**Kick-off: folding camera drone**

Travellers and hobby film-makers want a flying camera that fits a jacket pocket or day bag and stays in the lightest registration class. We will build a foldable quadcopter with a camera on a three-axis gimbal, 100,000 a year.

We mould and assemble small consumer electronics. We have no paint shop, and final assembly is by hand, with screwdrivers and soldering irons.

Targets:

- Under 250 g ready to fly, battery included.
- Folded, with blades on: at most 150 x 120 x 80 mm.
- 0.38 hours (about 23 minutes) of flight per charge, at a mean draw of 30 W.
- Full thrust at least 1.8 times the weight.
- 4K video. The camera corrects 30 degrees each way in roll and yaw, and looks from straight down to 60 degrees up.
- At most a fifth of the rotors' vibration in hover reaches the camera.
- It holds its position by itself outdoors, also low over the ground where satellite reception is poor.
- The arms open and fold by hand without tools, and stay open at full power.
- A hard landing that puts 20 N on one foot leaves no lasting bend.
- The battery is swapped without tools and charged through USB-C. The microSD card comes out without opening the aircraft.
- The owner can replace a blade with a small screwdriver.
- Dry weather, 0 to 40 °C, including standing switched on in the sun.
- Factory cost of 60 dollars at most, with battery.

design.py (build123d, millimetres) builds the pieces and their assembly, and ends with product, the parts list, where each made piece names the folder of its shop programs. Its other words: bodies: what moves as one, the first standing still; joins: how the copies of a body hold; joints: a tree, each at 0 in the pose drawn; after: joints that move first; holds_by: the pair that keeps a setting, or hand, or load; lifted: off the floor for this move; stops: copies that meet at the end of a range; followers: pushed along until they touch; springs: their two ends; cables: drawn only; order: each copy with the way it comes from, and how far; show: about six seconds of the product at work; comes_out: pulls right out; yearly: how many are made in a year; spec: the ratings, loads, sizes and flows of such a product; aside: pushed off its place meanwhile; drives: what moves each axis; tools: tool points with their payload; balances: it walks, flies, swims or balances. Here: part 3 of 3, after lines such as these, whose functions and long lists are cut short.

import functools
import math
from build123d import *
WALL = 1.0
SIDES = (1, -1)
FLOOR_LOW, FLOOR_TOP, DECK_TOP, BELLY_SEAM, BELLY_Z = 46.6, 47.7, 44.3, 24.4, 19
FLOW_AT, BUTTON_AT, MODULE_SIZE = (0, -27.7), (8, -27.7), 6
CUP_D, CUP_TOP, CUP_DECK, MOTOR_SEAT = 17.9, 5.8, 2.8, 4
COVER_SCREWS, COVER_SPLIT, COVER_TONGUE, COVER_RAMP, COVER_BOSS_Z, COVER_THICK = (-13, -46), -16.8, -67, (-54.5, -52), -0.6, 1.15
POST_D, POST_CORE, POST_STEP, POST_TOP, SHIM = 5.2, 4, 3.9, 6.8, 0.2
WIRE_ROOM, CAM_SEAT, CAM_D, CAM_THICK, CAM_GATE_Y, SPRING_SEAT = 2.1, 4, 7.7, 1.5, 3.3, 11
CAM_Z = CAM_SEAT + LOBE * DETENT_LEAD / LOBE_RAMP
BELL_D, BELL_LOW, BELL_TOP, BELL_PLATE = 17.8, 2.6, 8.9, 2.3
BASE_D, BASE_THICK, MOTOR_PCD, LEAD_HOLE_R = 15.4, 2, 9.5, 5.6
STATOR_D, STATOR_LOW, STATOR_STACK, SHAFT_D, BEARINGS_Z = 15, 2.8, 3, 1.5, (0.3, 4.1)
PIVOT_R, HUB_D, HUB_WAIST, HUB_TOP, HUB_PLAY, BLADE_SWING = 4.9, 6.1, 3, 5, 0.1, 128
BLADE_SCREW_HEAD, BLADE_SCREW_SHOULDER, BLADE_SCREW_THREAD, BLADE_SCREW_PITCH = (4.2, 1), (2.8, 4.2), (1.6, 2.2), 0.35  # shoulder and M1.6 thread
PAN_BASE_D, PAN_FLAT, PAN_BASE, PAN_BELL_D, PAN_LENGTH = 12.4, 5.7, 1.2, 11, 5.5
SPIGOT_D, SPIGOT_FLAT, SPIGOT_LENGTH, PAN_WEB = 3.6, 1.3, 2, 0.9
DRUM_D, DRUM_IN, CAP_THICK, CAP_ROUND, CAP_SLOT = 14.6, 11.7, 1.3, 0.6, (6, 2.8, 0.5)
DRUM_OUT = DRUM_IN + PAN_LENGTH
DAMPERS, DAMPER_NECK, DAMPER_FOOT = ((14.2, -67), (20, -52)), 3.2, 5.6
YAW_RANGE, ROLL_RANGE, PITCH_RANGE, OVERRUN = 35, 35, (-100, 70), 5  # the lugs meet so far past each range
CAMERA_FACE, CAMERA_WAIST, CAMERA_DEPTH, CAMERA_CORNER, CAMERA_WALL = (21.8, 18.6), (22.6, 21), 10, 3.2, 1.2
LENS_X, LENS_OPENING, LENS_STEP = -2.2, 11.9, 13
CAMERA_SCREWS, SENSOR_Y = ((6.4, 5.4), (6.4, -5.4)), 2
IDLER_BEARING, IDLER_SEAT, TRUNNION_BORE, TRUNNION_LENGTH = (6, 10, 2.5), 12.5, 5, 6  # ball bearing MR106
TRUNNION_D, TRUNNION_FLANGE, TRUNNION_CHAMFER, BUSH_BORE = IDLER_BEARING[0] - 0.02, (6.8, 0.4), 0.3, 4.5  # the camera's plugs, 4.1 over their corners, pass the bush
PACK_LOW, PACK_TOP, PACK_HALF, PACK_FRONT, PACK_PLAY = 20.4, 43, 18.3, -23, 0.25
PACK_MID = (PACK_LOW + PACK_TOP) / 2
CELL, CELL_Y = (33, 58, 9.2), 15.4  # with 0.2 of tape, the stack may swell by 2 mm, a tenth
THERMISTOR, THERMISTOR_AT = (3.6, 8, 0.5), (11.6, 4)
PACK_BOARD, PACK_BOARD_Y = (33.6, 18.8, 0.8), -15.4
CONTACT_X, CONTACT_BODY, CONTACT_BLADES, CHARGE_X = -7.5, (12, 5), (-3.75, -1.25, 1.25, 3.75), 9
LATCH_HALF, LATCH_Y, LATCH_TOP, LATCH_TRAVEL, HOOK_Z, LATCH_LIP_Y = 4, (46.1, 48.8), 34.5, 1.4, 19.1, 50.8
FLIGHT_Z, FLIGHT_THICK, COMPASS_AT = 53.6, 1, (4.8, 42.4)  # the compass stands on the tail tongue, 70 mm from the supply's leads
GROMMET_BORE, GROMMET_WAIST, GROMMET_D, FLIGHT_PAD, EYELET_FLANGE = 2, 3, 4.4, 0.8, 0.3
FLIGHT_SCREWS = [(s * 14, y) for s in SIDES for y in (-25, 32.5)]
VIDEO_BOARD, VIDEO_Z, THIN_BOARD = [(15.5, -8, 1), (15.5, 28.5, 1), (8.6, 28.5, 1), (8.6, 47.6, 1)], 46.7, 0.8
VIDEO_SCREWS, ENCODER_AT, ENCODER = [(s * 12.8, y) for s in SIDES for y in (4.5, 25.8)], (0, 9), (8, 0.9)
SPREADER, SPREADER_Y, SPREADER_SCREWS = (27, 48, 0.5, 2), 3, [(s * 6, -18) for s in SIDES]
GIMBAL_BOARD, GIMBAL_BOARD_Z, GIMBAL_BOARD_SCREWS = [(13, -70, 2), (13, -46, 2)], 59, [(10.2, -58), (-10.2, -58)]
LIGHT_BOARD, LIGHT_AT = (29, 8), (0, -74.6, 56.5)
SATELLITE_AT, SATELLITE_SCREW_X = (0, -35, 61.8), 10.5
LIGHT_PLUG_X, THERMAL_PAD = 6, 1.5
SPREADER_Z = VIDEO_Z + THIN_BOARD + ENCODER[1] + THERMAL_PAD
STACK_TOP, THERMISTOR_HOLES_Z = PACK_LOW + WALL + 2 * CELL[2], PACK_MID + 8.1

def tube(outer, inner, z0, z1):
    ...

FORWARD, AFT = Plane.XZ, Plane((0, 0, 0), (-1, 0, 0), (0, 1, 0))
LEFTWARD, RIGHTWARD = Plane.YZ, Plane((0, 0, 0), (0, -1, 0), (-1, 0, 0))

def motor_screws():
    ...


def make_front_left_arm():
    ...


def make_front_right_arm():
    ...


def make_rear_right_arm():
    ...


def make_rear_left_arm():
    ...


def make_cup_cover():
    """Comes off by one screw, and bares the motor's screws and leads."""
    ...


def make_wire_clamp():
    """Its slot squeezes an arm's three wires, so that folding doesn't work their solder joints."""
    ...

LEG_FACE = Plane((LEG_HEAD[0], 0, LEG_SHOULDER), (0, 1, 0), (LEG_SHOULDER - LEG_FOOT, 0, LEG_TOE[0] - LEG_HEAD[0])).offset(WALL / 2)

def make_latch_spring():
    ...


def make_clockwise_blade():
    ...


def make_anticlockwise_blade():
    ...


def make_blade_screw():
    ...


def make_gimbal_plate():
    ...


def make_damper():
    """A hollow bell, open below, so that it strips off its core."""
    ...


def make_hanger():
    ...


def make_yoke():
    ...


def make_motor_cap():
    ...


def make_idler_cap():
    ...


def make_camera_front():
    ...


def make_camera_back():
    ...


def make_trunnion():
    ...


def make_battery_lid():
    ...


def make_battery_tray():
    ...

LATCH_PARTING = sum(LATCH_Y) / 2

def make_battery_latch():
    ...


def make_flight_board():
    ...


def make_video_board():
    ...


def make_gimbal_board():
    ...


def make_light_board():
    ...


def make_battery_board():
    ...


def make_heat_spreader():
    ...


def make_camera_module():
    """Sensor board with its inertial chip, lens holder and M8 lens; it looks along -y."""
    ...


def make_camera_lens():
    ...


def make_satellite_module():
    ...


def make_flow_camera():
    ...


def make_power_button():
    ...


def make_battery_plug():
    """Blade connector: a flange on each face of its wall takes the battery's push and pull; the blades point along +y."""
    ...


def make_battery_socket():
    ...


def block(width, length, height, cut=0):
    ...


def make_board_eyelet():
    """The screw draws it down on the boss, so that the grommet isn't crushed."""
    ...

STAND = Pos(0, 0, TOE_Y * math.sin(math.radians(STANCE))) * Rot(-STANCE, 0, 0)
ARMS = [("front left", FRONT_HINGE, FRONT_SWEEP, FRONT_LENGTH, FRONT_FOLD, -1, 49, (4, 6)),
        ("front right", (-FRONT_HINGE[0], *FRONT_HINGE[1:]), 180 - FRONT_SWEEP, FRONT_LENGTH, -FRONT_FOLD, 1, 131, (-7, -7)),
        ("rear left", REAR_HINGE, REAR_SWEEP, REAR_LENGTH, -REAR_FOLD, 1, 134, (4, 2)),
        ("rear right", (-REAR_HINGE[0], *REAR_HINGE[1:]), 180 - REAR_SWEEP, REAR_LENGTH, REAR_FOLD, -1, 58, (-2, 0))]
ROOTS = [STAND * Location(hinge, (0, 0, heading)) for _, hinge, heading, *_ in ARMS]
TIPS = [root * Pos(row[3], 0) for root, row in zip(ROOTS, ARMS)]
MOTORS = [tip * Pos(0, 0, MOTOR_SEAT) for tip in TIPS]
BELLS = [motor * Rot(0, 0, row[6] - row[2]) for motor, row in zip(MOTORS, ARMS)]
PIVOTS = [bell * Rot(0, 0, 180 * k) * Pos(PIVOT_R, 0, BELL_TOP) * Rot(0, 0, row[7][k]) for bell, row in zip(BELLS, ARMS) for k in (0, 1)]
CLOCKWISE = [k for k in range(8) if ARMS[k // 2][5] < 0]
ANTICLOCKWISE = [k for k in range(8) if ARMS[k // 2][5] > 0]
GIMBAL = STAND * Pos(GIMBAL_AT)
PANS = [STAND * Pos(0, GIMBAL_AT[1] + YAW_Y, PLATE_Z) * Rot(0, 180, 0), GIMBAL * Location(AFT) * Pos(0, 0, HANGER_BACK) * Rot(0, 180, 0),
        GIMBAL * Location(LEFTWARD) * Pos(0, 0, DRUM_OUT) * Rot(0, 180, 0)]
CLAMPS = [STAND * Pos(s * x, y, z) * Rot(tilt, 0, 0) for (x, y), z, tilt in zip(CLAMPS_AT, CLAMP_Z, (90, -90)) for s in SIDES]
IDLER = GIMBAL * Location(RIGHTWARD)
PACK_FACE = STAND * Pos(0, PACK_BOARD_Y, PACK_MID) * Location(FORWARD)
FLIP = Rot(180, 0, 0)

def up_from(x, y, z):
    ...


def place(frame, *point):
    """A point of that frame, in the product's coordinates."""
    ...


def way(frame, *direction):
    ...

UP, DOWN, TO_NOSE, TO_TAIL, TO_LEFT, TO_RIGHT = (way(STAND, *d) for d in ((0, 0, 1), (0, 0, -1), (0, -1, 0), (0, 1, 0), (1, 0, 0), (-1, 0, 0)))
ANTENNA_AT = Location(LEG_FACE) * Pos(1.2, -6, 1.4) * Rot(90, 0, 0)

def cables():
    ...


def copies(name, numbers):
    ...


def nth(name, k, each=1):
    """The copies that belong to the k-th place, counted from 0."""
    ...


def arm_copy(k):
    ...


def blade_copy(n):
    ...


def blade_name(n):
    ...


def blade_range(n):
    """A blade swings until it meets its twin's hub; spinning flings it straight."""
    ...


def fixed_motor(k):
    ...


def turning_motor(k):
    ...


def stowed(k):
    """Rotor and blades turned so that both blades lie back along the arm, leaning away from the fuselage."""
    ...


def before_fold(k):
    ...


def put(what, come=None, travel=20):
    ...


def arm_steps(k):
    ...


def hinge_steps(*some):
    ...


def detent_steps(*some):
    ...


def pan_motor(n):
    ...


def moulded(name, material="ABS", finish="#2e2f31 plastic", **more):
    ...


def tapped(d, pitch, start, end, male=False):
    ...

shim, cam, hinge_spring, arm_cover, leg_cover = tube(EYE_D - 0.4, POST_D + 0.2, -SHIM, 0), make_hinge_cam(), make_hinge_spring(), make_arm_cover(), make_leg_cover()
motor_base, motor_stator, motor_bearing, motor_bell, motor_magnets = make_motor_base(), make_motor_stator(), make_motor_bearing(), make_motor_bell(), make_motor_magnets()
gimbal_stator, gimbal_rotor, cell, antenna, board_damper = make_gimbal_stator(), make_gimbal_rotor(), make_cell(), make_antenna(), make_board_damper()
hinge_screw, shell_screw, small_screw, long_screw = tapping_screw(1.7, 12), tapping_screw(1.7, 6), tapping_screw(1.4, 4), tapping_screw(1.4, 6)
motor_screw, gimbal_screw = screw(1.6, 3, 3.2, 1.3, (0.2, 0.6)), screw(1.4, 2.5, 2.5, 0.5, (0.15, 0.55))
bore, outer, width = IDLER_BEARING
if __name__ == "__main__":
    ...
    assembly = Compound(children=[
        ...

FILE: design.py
        ROOTS[0] * make_front_left_arm(),  # Front left arm-1
        ROOTS[1] * make_front_right_arm(),  # Front right arm-1
        ROOTS[2] * make_rear_left_arm(),  # Rear left arm-1
        ROOTS[3] * make_rear_right_arm(),  # Rear right arm-1
        *[root * shim for root in ROOTS],  # Hinge shim
        *[root * Pos(0, 0, CAM_Z) * cam for root in ROOTS],  # Hinge cam
        *[root * Pos(0, 0, CAM_Z + CAM_THICK) * hinge_spring for root in ROOTS],  # Hinge spring
        *[tip * arm_cover for tip in TIPS],  # Arm cover
        *[tip * make_cup_cover() for tip in TIPS],  # Cup cover
        *[clamp * make_wire_clamp() for clamp in CLAMPS],  # Wire clamp
        *[tip * Pos(x, 0, COVER_BOSS_Z - WALL) * FLIP * small_screw for tip in TIPS for x in COVER_SCREWS],  # Cover screw
        *[TIPS[k] * Location(LEG_FACE) * Rot(0, 180 * k, 0) * leg_cover for k in (0, 1)],  # Leg cover
        *[TIPS[k] * Pos(0, -2 * k * ANTENNA_AT.position.Y) * ANTENNA_AT * Rot(0, 4 * SIDES[k], 0) * antenna for k in (0, 1)],  # Antenna
        *[motor * motor_base for motor in MOTORS],  # Motor base
        *[motor * motor_stator for motor in MOTORS],  # Motor stator
        *[motor * Pos(0, 0, z) * motor_bearing for motor in MOTORS for z in BEARINGS_Z],  # Motor bearing
        *[bell * motor_bell for bell in BELLS],  # Motor bell
        *[bell * motor_magnets for bell in BELLS],  # Motor magnets
        *[tip * Pos(x, y, CUP_DECK) * FLIP * motor_screw for tip in TIPS for x, y in motor_screws()],  # Motor screw
        *[PIVOTS[n] * make_clockwise_blade() for n in CLOCKWISE],  # Clockwise blade
        *[PIVOTS[n] * make_anticlockwise_blade() for n in ANTICLOCKWISE],  # Anticlockwise blade
        *[pivot * make_blade_screw() for pivot in PIVOTS],  # Blade screw with locking patch
        STAND * make_gimbal_plate(),  # Gimbal plate-1
        *[STAND * Pos(s * x, y, FLOOR_TOP) * make_damper() for x, y in DAMPERS for s in SIDES],  # Damper
        *[pan * gimbal_stator for pan in PANS],  # Gimbal stator
        *[pan * gimbal_rotor for pan in PANS],  # Gimbal rotor
        *[pan * Pos(0, 0, -web) * FLIP * gimbal_screw for pan, web in zip(PANS, (WALL, WALL, CAP_THICK - CAP_SLOT[2]))],  # Gimbal screw
        *[pan * Pos(0, 0, PAN_LENGTH + SPIGOT_LENGTH + 0.1 + PAN_WEB) * gimbal_screw for pan in PANS[:2]],  # Gimbal screw
        GIMBAL * make_hanger(),  # Hanger-1
        GIMBAL * make_yoke(),  # Yoke-1
        GIMBAL * Location(LEFTWARD) * Pos(0, 0, DRUM_OUT) * make_motor_cap(),  # Motor cap-1
        IDLER * Pos(0, 0, DRUM_OUT) * Rot(0, 0, 180) * make_idler_cap(),  # Idler cap-1
        IDLER * Pos(0, 0, IDLER_SEAT) * tube(outer, outer - 1.6, 0, width),  # Idler outer ring-1
        IDLER * Pos(0, 0, IDLER_SEAT) * tube(outer - 1.7, bore, 0, width),  # Idler inner ring-1
        IDLER * Pos(0, 0, IDLER_SEAT + width) * make_trunnion(),  # Trunnion-1
        IDLER * Pos(0, 0, IDLER_SEAT + width) * tube(TRUNNION_BORE - 0.04, BUSH_BORE, -TRUNNION_LENGTH - 0.1, TRUNNION_FLANGE[1] + 0.1),  # Cable bush-1

        GIMBAL * make_camera_front(),  # Camera front-1
        GIMBAL * make_camera_back(),  # Camera back-1
        GIMBAL * make_camera_module(),  # Camera module-1
        GIMBAL * Location(FORWARD) * Pos(LENS_X, 0, 8.2) * make_camera_lens(),  # Camera lens-1
        *[GIMBAL * Pos(x, SENSOR_Y + THIN_BOARD + WALL, z) * Location(AFT) * long_screw for x, z in CAMERA_SCREWS],  # Camera screw
        STAND * Pos(0, 0, FLIGHT_Z) * make_flight_board(),  # Flight board-1
        *[STAND * Pos(x, y, FLIGHT_Z - FLIGHT_PAD) * board_damper for x, y in FLIGHT_SCREWS],  # Board damper
        *[STAND * Pos(x, y, FLIGHT_Z - FLIGHT_PAD) * make_board_eyelet() for x, y in FLIGHT_SCREWS],  # Board eyelet
        *[STAND * Pos(x, y, FLIGHT_Z + FLIGHT_THICK + FLIGHT_PAD + EYELET_FLANGE) * long_screw for x, y in FLIGHT_SCREWS],  # Flight board screw
        STAND * Pos(0, 0, VIDEO_Z) * make_video_board(),  # Video board-1
        STAND * Pos(*ENCODER_AT, VIDEO_Z + THIN_BOARD) * block(ENCODER[0], *ENCODER),  # Video encoder-1
        STAND * Pos(*ENCODER_AT, VIDEO_Z + THIN_BOARD + ENCODER[1]) * block(ENCODER[0], ENCODER[0], THERMAL_PAD),  # Thermal pad-1
        STAND * Pos(0, SPREADER_Y, SPREADER_Z) * make_heat_spreader(),  # Heat spreader-1
        STAND * Pos(0, 0, GIMBAL_BOARD_Z) * make_gimbal_board(),  # Gimbal board-1
        STAND * Pos(LIGHT_AT) * Location(FORWARD) * make_light_board(),  # Light board-1
        STAND * Pos(SATELLITE_AT) * make_satellite_module(),  # Satellite module-1
        *[STAND * Pos(x, y, VIDEO_Z + THIN_BOARD) * small_screw for x, y in VIDEO_SCREWS],  # Board screw
        *[STAND * Pos(x, y, GIMBAL_BOARD_Z + THIN_BOARD) * small_screw for x, y in GIMBAL_BOARD_SCREWS],  # Board screw
        *[up_from(s * SATELLITE_SCREW_X, *SATELLITE_AT[1:]) * small_screw for s in SIDES],  # Board screw
        *[STAND * Pos(x, y, SPREADER_Z + SPREADER[2]) * small_screw for x, y in SPREADER_SCREWS],  # Board screw
        STAND * Pos(*FLOW_AT, BELLY_Z + WALL) * make_flow_camera(),  # Flow camera-1
        STAND * Pos(*BUTTON_AT, BELLY_Z + WALL) * make_power_button(),  # Power button-1
        STAND * Pos(CONTACT_X, PACK_FRONT, PACK_MID) * make_battery_plug(),  # Battery plug-1
        STAND * make_battery_tray(),  # Battery tray-1
        STAND * make_battery_lid(),  # Battery lid-1
        *[STAND * Pos(0, CELL_Y, PACK_LOW + WALL + n * CELL[2]) * cell for n in (0, 1)],  # Cell
        STAND * Pos(*THERMISTOR_AT, STACK_TOP) * block(*THERMISTOR),  # Cell thermistor-1
        PACK_FACE * make_battery_board(),  # Battery board-1
        PACK_FACE * Pos(CONTACT_X, 0, PACK_BOARD[2]) * make_battery_socket(),  # Battery socket-1
        STAND * make_battery_latch(),  # Battery latch-1
        STAND * Pos(0, LATCH_PARTING, LATCH_TOP) * make_latch_spring(),  # Latch spring-1
    ])

ROTOR_MOTOR = "brushless outrunner motor 1503, 2700 rpm/V, 7.4 V 4 A, sensorless"
GIMBAL_MOTOR = "brushless gimbal motor 0802, 7.4 V 0.3 A, with two bearings and Hall angle sensors (encoder)"
CAMERA = "camera module 4K, 110 degree lens, four MIPI lanes, with inertial sensor, 3.3 V 0.5 W"
BLACK, BLADE_GREY = "#1b1b1c plastic", "#4a4b4d plastic"
SPIN = {f"{name} rotor": sense for name, _, _, _, _, sense, *_ in ARMS}
STOW = {joint: angle for k in range(4) for joint, angle in stowed(k).items()}

product = {
    "name": "Folding camera quadcopter drone",
    "yearly": 100000,
    "pieces": {
        **moulded("Main frame", finish="#232325 plastic"), **moulded("Top shell", finish="#454648 plastic"), **moulded("Belly cover", finish="#232325 plastic"),
        **moulded("Nose lens", "PC", "#2a9bff plastic"),
        **moulded("Front left arm"), **moulded("Front right arm"), **moulded("Rear left arm"), **moulded("Rear right arm"), **moulded("Arm cover"), **moulded("Cup cover"), **moulded("Leg cover"),
        **moulded("Hinge cam", "acetal (POM)", "white plastic"), **moulded("Wire clamp", "rubber", "black rubber"),
        **moulded("Clockwise blade", "PA6-GF30", BLADE_GREY), **moulded("Anticlockwise blade", "PA6-GF30", BLADE_GREY),
        **moulded("Gimbal plate", "PC", BLACK), **moulded("Damper", "silicone", "grey rubber"), **moulded("Hanger", "PA6-GF30", BLACK), **moulded("Yoke", "PA6-GF30"),
        **moulded("Motor cap", "PA6-GF30"), **moulded("Idler cap", "PA6-GF30"), **moulded("Camera front", finish=BLACK), **moulded("Camera back", finish=BLACK),
        **moulded("Battery tray"), **moulded("Battery lid"), **moulded("Battery latch", "acetal (POM)", BLACK),
        "Hinge spring": {"folder": "hinge_spring", "material": "spring steel", "finish": "steel"},
        "Latch spring": {"folder": "latch_spring", "material": "stainless steel 304", "finish": "stainless steel"},
        "Blade screw with locking patch": {"folder": "blade_screw", "material": "bolt steel 23MnB4", "finish": "nickel", "threads": [tapped(1.6, BLADE_SCREW_PITCH, (0, 0, -BLADE_SCREW_PITCH), (0, 0, -BLADE_SCREW_THREAD[1]), True)]},
        "Trunnion": {"folder": "trunnion", "material": "brass C360", "finish": "brass"},
        "Heat spreader": {"folder": "heat_spreader", "material": "aluminium 5052-H32", "finish": "aluminium"},
        **{f"{name} board": {"folder": f"{name.lower()}_board", "material": "FR4", "finish": "green"} for name in ("Flight", "Video", "Gimbal", "Light", "Battery")},
        # A blade screw comes with a dry nylon locking patch, seats on its shoulder, and leaves its blade free to swing; every spare blade brings a new one.
        # Motor and gimbal screws come with a nylon locking patch, as liquid thread lock would crack the ABS and PC round them.
        "Hinge screw": {"bought": "TAPPING 1.7x12"}, "Shell screw": {"bought": "TAPPING 1.7x6"}, "Cover screw": {"bought": "TAPPING 1.4x4"}, "Board screw": {"bought": "TAPPING 1.4x4"},
        "Camera screw": {"bought": "TAPPING 1.4x6"}, "Flight board screw": {"bought": "TAPPING 1.4x6"}, "Motor screw": {"bought": "ISO7045 M1.6x3"},
        "Gimbal screw": {"bought": "precision pan head screw JCIS 10-70 M1.4x2.5 with locking patch", "material": "steel", "finish": "blackened steel", "grams": 0.05, "threads": [tapped(1.4, 0.3, (0, 0, 0), (0, 0, -2.5), True)]},
        "Hinge shim": {"bought": "PTFE shim washer 5.4 x 9.8 x 0.2", "material": "PTFE", "finish": "black plastic", "grams": 0.02},
        "Cable bush": {"bought": "soft PVC sleeve 4.5 x 5, cut to 6.6", "material": "PVC", "finish": "black plastic", "grams": 0.03},
        "Board damper": {"bought": "silicone damping grommet 2 x 4.4 x 2.6, for a 3 mm hole", "material": "silicone", "finish": "orange rubber", "grams": 0.03},
        "Board eyelet": {"bought": "brass eyelet 1.5 x 2 x 2.6, flange 4", "material": "brass", "finish": "brass", "grams": 0.05},
        "Motor base": {"bought": ROTOR_MOTOR, "material": "aluminium", "finish": "black paint", "grams": 1, "threads": [tapped(1.6, 0.35, (x, y, 0), (x, y, BASE_THICK)) for x, y in motor_screws()]},
        "Motor stator": {"bought": ROTOR_MOTOR, "material": "copper", "finish": "#4a2412 paint", "grams": 3.4},
        "Motor bearing": {"bought": ROTOR_MOTOR, "material": "steel", "finish": "steel", "grams": 0.12},
        "Motor bell": {"bought": ROTOR_MOTOR, "material": "aluminium", "finish": "aluminium", "grams": 2.3,
                       "threads": [tapped(1.6, 0.35, (s * PIVOT_R, 0, BELL_TOP), (s * PIVOT_R, 0, BELL_TOP - BELL_PLATE)) for s in SIDES]},
        "Motor magnets": {"bought": ROTOR_MOTOR, "material": "steel", "finish": "nickel", "grams": 1.1},
        "Gimbal stator": {"bought": GIMBAL_MOTOR, "material": "aluminium", "finish": "black paint", "grams": 1.2, "threads": [tapped(1.4, 0.3, (0, 0, 0), (0, 0, 2.3))]},
        "Gimbal rotor": {"bought": GIMBAL_MOTOR, "material": "steel", "finish": "black paint", "grams": 1.2,
                         "threads": [tapped(1.4, 0.3, (0, 0, PAN_LENGTH + SPIGOT_LENGTH), (0, 0, PAN_LENGTH + SPIGOT_LENGTH - 2.3))]},
        "Idler outer ring": {"bought": "ball bearing MR106 6 x 10 x 2.5", "material": "steel", "finish": "steel", "grams": 0.3},
        "Idler inner ring": {"bought": "ball bearing MR106 6 x 10 x 2.5", "material": "steel", "finish": "steel", "grams": 0.25},
        "Camera module": {"bought": CAMERA, "material": "plastic", "finish": "black plastic", "grams": 2.4},
        "Camera lens": {"bought": CAMERA, "material": "glass", "finish": "#33454f paint", "grams": 0.2},
        "Satellite module": {"bought": "GPS receiver module with 15 mm ceramic patch, 3.3 V 0.1 W", "material": "ceramic", "finish": "#c9b48a paint", "grams": 5},
        "Flow camera": {"bought": "optical flow camera module 6 x 6, 3.3 V 0.05 W", "material": "plastic", "finish": "black plastic", "grams": 0.3},
        "Power button": {"bought": "tactile push switch 6 x 6, 12 V 50 mA, with lead", "material": "plastic", "finish": "black plastic", "grams": 0.3},
        "Antenna": {"bought": "sleeve dipole antenna 2.4 and 5 GHz with coaxial lead", "material": "brass", "finish": "brass", "grams": 0.4},
        "Video encoder": {"bought": "video encoder chip with stacked DRAM, QFN-68 8 x 8, 1 W", "material": "plastic", "finish": "black plastic", "grams": 0.2},
        "Thermal pad": {"bought": "self-adhesive thermal pad 8 x 8 x 1.5", "material": "acrylic", "finish": "light blue plastic", "grams": 0.24},
        "Battery plug": {"bought": "blade connector plug, 4 blades at 2.5 mm, 20 A, with leads", "material": "plastic", "finish": "black plastic", "grams": 0.8},
        "Battery socket": {"bought": "blade connector socket, 4 ways at 2.5 mm, 20 A", "material": "plastic", "finish": "black plastic", "grams": 0.8},
        "Cell thermistor": {"bought": "film NTC thermistor 100k, 3.6 x 8 x 0.5, with twin lead", "material": "plastic", "finish": "#c98a2a plastic", "grams": 0.03},
        "Cell": {"bought": "lithium polymer cell 923358, 3.7 V 1.6 Ah, 5.92 Wh, 15 C", "material": "aluminium", "finish": "aluminium", "grams": 44},
    },
    "bodies": {
        # The gimbal's plate floats on its four dampers, and is counted with the airframe
        "airframe": [],
        **{f"{ARMS[k][0]} arm": [arm_copy(k), *nth("Arm cover", k), *nth("Cup cover", k), *nth("Cover screw", k, 2), *fixed_motor(k), *nth("Motor screw", k, 3), *(nth("Leg cover", k) + nth("Antenna", k)) * (k < 2)] for k in range(4)},
        **{f"{ARMS[k][0]} cam": nth("Hinge cam", k) for k in range(4)},
        **{f"{ARMS[k][0]} rotor": turning_motor(k) + nth("Blade screw with locking patch", k, 2) for k in range(4)},
        **{blade_name(n): [blade_copy(n)] for n in range(8)},
        "hanger": ["Hanger-1", "Gimbal rotor-1", "Gimbal stator-2", "Gimbal screw-2", "Gimbal screw-4"],
        "yoke": ["Yoke-1", "Gimbal rotor-2", "Gimbal stator-3", "Gimbal screw-3", "Gimbal screw-5", "Motor cap-1", "Idler cap-1", "Idler outer ring-1"],
        "camera": ["Camera front-1", "Camera back-1", "Camera module-1", "Camera lens-1", *nth("Camera screw", 0, 2), "Gimbal rotor-3", "Trunnion-1", "Cable bush-1", "Idler inner ring-1"],
        "battery": ["Battery tray-1", "Battery lid-1", "Cell-1", "Cell-2", "Cell thermistor-1", "Battery board-1", "Battery socket-1", "Latch spring-1"],
        "latch": ["Battery latch-1"],
    },
    "joins": [
        *([f"Arm cover-{k + 1}", arm_copy(k), "glue"] for k in range(4)), *([clamp, "Main frame-1", "glue"] for clamp in nth("Wire clamp", 0, 4)),
        *([f"Leg cover-{k + 1}", arm_copy(k), "glue"] for k in (0, 1)), *([f"Antenna-{k + 1}", f"Leg cover-{k + 1}", "glue"] for k in (0, 1)),
        ["Gimbal stator-3", "Yoke-1", "glue"], ["Gimbal rotor-3", "Camera front-1", "glue"], ["Idler outer ring-1", "Yoke-1", "glue"], ["Idler cap-1", "Yoke-1", "glue"],
        ["Trunnion-1", "Camera front-1", "glue"], ["Trunnion-1", "Idler inner ring-1", "glue"], ["Cable bush-1", "Trunnion-1", "glue"], ["Camera lens-1", "Camera module-1", "glue"],
        ["Light board-1", "Main frame-1", "glue"], ["Flow camera-1", "Belly cover-1", "glue"], ["Power button-1", "Belly cover-1", "glue"],
        ["Video encoder-1", "Video board-1", "solder"], ["Thermal pad-1", "Video encoder-1", "glue"], ["Heat spreader-1", "Thermal pad-1", "glue"],
        ["Battery socket-1", "Battery board-1", "solder"], ["Cell-1", "Battery tray-1", "glue"], ["Cell-2", "Cell-1", "glue"], ["Cell thermistor-1", "Cell-2", "glue"], ["Battery lid-1", "Battery tray-1", "weld"],
    ],
    "joints": [
        *({"name": f"{name} fold", "type": "hinge", "on": "airframe", "moves": f"{name} arm", "at": place(ROOTS[k], 0, 0, 2), "axis": UP, "range": sorted((0, fold)),
           "after": before_fold(k), "holds_by": [f"Hinge cam-{k + 1}", arm_copy(k)], "lifted": True} for k, (name, _, _, _, fold, *_) in enumerate(ARMS)),
        *({"name": f"{name} detent", "type": "slide", "on": "airframe", "moves": f"{name} cam", "at": place(ROOTS[k], 0, 0, CAM_SEAT), "axis": UP,
           "range": [0, round(POST_TOP - CAM_Z - CAM_THICK, 2)]} for k, (name, *_) in enumerate(ARMS)),
        *({"name": f"{name} rotor", "type": "hinge", "on": f"{name} arm", "moves": f"{name} rotor", "at": place(MOTORS[k], 0, 0, STATOR_LOW), "axis": UP} for k, (name, *_) in enumerate(ARMS)),
        *({"name": blade_name(n), "type": "hinge", "on": f"{ARMS[n // 2][0]} rotor", "moves": blade_name(n), "at": place(PIVOTS[n], 0, 0, 2), "axis": UP,
           "range": blade_range(n), "holds_by": "load"} for n in range(8)),
        # The firmware keeps the gimbal within these ranges; at power-up it finds each zero by touching the lugs that lie just past them.
        {"name": "gimbal yaw", "type": "hinge", "on": "airframe", "moves": "hanger", "at": place(PANS[0], 0, 0, 3), "axis": UP, "range": [-YAW_RANGE, YAW_RANGE]},
        {"name": "gimbal roll", "type": "hinge", "on": "hanger", "moves": "yoke", "at": place(PANS[1], 0, 0, 3), "axis": TO_TAIL, "range": [-ROLL_RANGE, ROLL_RANGE]},
        {"name": "gimbal pitch", "type": "hinge", "on": "yoke", "moves": "camera", "at": place(GIMBAL, 0, 0, 0), "axis": TO_RIGHT, "range": list(PITCH_RANGE)},
        {"name": "battery", "type": "slide", "on": "airframe", "moves": "battery", "at": place(STAND, 0, 0, PACK_MID), "axis": TO_TAIL, "range": [0, 76], "comes_out": True, "lifted": True,
         "after": {"latch": LATCH_TRAVEL}, "holds_by": ["Battery latch-1", "Belly cover-1"]},
        {"name": "latch", "type": "slide", "on": "battery", "moves": "latch", "at": place(STAND, 0, LATCH_PARTING, PACK_MID), "axis": UP, "range": [0, LATCH_TRAVEL]},
    ],
    "stops": [
        *({"joint": f"{name} fold", "at": at, "between": [arm_copy(k), "Top shell-1" if k < 2 else "Belly cover-1" if at else "Main frame-1"]} for k, (name, _, _, _, fold, *_) in enumerate(ARMS) for at in (0, fold)),
        *({"joint": blade_name(n), "at": at, "between": [blade_copy(n), blade_copy(n ^ 1)]} for n in range(8) for at in blade_range(n)),
        {"joint": "battery", "at": 0, "between": ["Battery tray-1", "Belly cover-1"]},
        {"joint": "latch", "at": 0, "between": ["Battery latch-1", "Battery tray-1"]}, {"joint": "latch", "at": LATCH_TRAVEL, "between": ["Battery latch-1", "Battery lid-1"]},
    ],
    "followers": [{"joint": f"{ARMS[k][0]} detent", "between": [f"Hinge cam-{k + 1}", arm_copy(k)], "toward": -1} for k in range(4)],
    "springs": [
        *({"copy": f"Hinge spring-{k + 1}", "from": [f"{ARMS[k][0]} cam", place(ROOTS[k], 0, 0, CAM_Z + CAM_THICK)], "to": ["airframe", place(ROOTS[k], 0, 0, SPRING_SEAT)]} for k in range(4)),
        {"copy": "Latch spring-1", "from": ["latch", place(STAND, 0, LATCH_PARTING, LATCH_TOP)], "to": ["battery", place(STAND, 0, LATCH_PARTING, PACK_TOP - WALL)]},
    ],
    "drives": [
        # A rotor's speed is the bare motor's. With its blades it hovers at 7500 rpm on 6.5 mN m, and its 4 A give 11000 rpm, which lifts 2.1 times the aircraft's weight.
        *({"joint": f"{ARMS[k][0]} rotor", "by": [f"Motor stator-{k + 1}", f"Motor bell-{k + 1}"], "rated": 0.008, "peak": 0.014, "speed": 84000} for k in range(4)),
        *({"joint": f"gimbal {name}", "by": pan_motor(n + 1), "rated": 0.0025, "peak": 0.005, "speed": 120} for n, name in enumerate(("yaw", "roll", "pitch"))),
    ],
    "tools": [{"on": "Camera lens-1", "at": place(GIMBAL, LENS_X, 1 - CAMERA_DEPTH, 0), "payload_kg": 0}],
    "balances": True,
    # Rails. 7.4 V, 4 A in hover and 18 A in bursts: two cells, battery board (20 A of fuses, protection, USB-C charger with its light and the cells' thermistor), blade connector, two 20 AWG leads, flight board.
    #   The flight board reads this current at its shunts, and its firmware holds it to 18 A. Each branch has its own fuse there: gimbal 1.25 A, video 1 A, light and button 0.25 A.
    #   3.3 V 0.3 A: the flight board's converter, started by the power button and held on by the processor, for the processors, inertial unit, barometer, compass and the satellite module.
    #   3.3 V 0.8 A, and from it 1.1 V 0.7 A for the core and 1.35 V 0.2 A for the DRAM: the video board's converters, fed with 7.4 V by the link cable, for encoder, both radios, card and both cameras.
    #     A thermistor beside the encoder idles it while the aircraft stands hot on the ground.
    #   7.4 V 0.9 A and 3.3 V 0.05 A: the gimbal board, fed by its link cable.
    # Rotor motors (4 A peak): a bridge each on the flight board (8.7 A: its 5 A switches conduct a third of the time), three thin-walled 26 AWG wires through each arm, with a loop for the fold and a clamp behind it.
    # Gimbal motors (0.3 A) and their Hall sensors: a bridge and two analogue inputs each on the gimbal board, one seven-wire bundle each.
    # Camera: micro-coaxial bundle with four data lanes and a board-to-board plug to the video board; its inertial sensor: four wires to the gimbal board. Flow camera and both antennas: video board.
    # Satellite module, nose light and power button: a plug each on the flight board. The firmware disarms the motors; pulling the battery isolates them.
    "cables": cables(),
    "order": [
        *(arm_steps(k) for k in range(4)),
        {"group": "camera", "steps": [put(["Camera front-1"]), put(["Camera module-1", "Camera lens-1"], TO_TAIL), put(["Camera back-1"], TO_TAIL), put(nth("Camera screw", 0, 2), TO_TAIL)]},
        {"group": "trunnion", "steps": [put(["Trunnion-1"]), put(["Cable bush-1"], TO_RIGHT)]},
        {"group": "gimbal", "steps": [
            put(["Hanger-1"]), put(pan_motor(1), UP), put(["Gimbal screw-4"], DOWN), put(pan_motor(2), TO_NOSE, 30), put(["Gimbal screw-2"], TO_TAIL),
            put(["Yoke-1"], TO_NOSE, 40), put(["Gimbal screw-5"], TO_NOSE, 35), put(["Idler outer ring-1", "Idler inner ring-1"], TO_RIGHT), put(["@camera"], TO_NOSE, 35),
            # The camera's plugs go through bearing and trunnion; the trunnion then holds the camera in line for its motor
            put(["@trunnion"], TO_RIGHT), put(pan_motor(3), TO_LEFT), put(["Motor cap-1"], TO_LEFT), put(["Gimbal screw-3"], TO_LEFT), put(["Idler cap-1"], TO_RIGHT),
        ]},
        {"group": "video board", "steps": [put(["Video board-1"]), put(["Video encoder-1"], UP), put(["Thermal pad-1"], UP)]},
        {"group": "flight board", "steps": [put(["Flight board-1"]), put(nth("Board damper", 0, 4), UP), put(nth("Board eyelet", 0, 4), UP)]},
        {"group": "top shell", "steps": [put(["Top shell-1"]), put(["Satellite module-1"], DOWN, 30), put(copies("Board screw", (7, 8)), DOWN, 30)]},
        {"group": "battery board", "steps": [put(["Battery board-1"]), put(["Battery socket-1"], TO_NOSE)]},
        {"group": "battery", "steps": [put(["Battery tray-1"]), put(["Cell-1"], UP), put(["Cell-2"], UP), put(["Cell thermistor-1"], UP), put(["@battery board"], UP, 25), put(["Battery latch-1"], UP), put(["Latch spring-1"], UP), put(["Battery lid-1"], UP)]},
        {"group": "aircraft", "steps": [
            put(["Belly cover-1"]), put(["Flow camera-1", "Power button-1", "Battery plug-1"], UP, 25), *hinge_steps(2, 3), *detent_steps(2, 3),
            put(["Main frame-1"], UP, 40), put([*copies("Hinge screw", (3, 4)), *copies("Shell screw", (1, 2))], DOWN, 35),
            put(nth("Damper", 0, 4), UP), put(["Gimbal plate-1"], UP, 25), put(["@gimbal"], DOWN, 45), put(["Gimbal screw-1"], UP),
            put(["Gimbal board-1"], UP), put(copies("Board screw", (5, 6)), UP),
            # The clamps are slid over the bare ends of the motors' wires before they are bonded; antennas and cameras are plugged in while the video board lies open
            *hinge_steps(0, 1), put(nth("Wire clamp", 0, 4), UP), put(["@video board"], UP), put(nth("Board screw", 0, 4), UP),
            put(["Heat spreader-1"], UP), put(copies("Board screw", (9, 10)), UP), put(["@flight board"], UP), put(nth("Flight board screw", 0, 4), UP),
            # The motors' wires are soldered from above; the satellite module's lead is plugged in with the top shell held beside the aircraft
            put(["Light board-1"], UP), put(["Nose lens-1"], UP), *detent_steps(0, 1),
            put(["@top shell"], UP, 35), put([*copies("Hinge screw", (1, 2)), *copies("Shell screw", (3, 4, 5, 6))], DOWN, 50),
            put([blade_copy(n) for n in range(8)], UP), put(nth("Blade screw with locking patch", 0, 8), UP),
        ]},
        put(["@battery"]), {**put(["@aircraft"], TO_NOSE, 80), "aside": {"Battery latch-1": way(STAND, 0, 0, LATCH_TRAVEL)}},
    ],
    "show": [
        {"light": True, "seconds": 0.3},
        {"move": {**{joint: 720 * sense for joint, sense in SPIN.items()}, "gimbal pitch": -90, "gimbal yaw": 30}, "seconds": 1, "steady": True},
        {"move": {**{joint: 1440 * sense for joint, sense in SPIN.items()}, "gimbal pitch": 20, "gimbal yaw": -30, "gimbal roll": 25}, "seconds": 1, "steady": True},
        {"move": {**{joint: 2160 * sense for joint, sense in SPIN.items()}, "gimbal pitch": 0, "gimbal yaw": 0, "gimbal roll": 0}, "seconds": 1, "steady": True},
        {"move": {joint: angle + 2160 * SPIN.get(joint, 0) for joint, angle in STOW.items()}, "seconds": 0.7},
        {"move": {f"{name} fold": fold for name, _, _, _, fold, *_ in ARMS[2:]}, "seconds": 1},
        {"move": {f"{name} fold": fold for name, _, _, _, fold, *_ in ARMS[:2]}, "seconds": 1},
    ],
    "spec": {"grams": 237, "volts": 7.4, "watts": 30, "run_hours": 0.38},
}
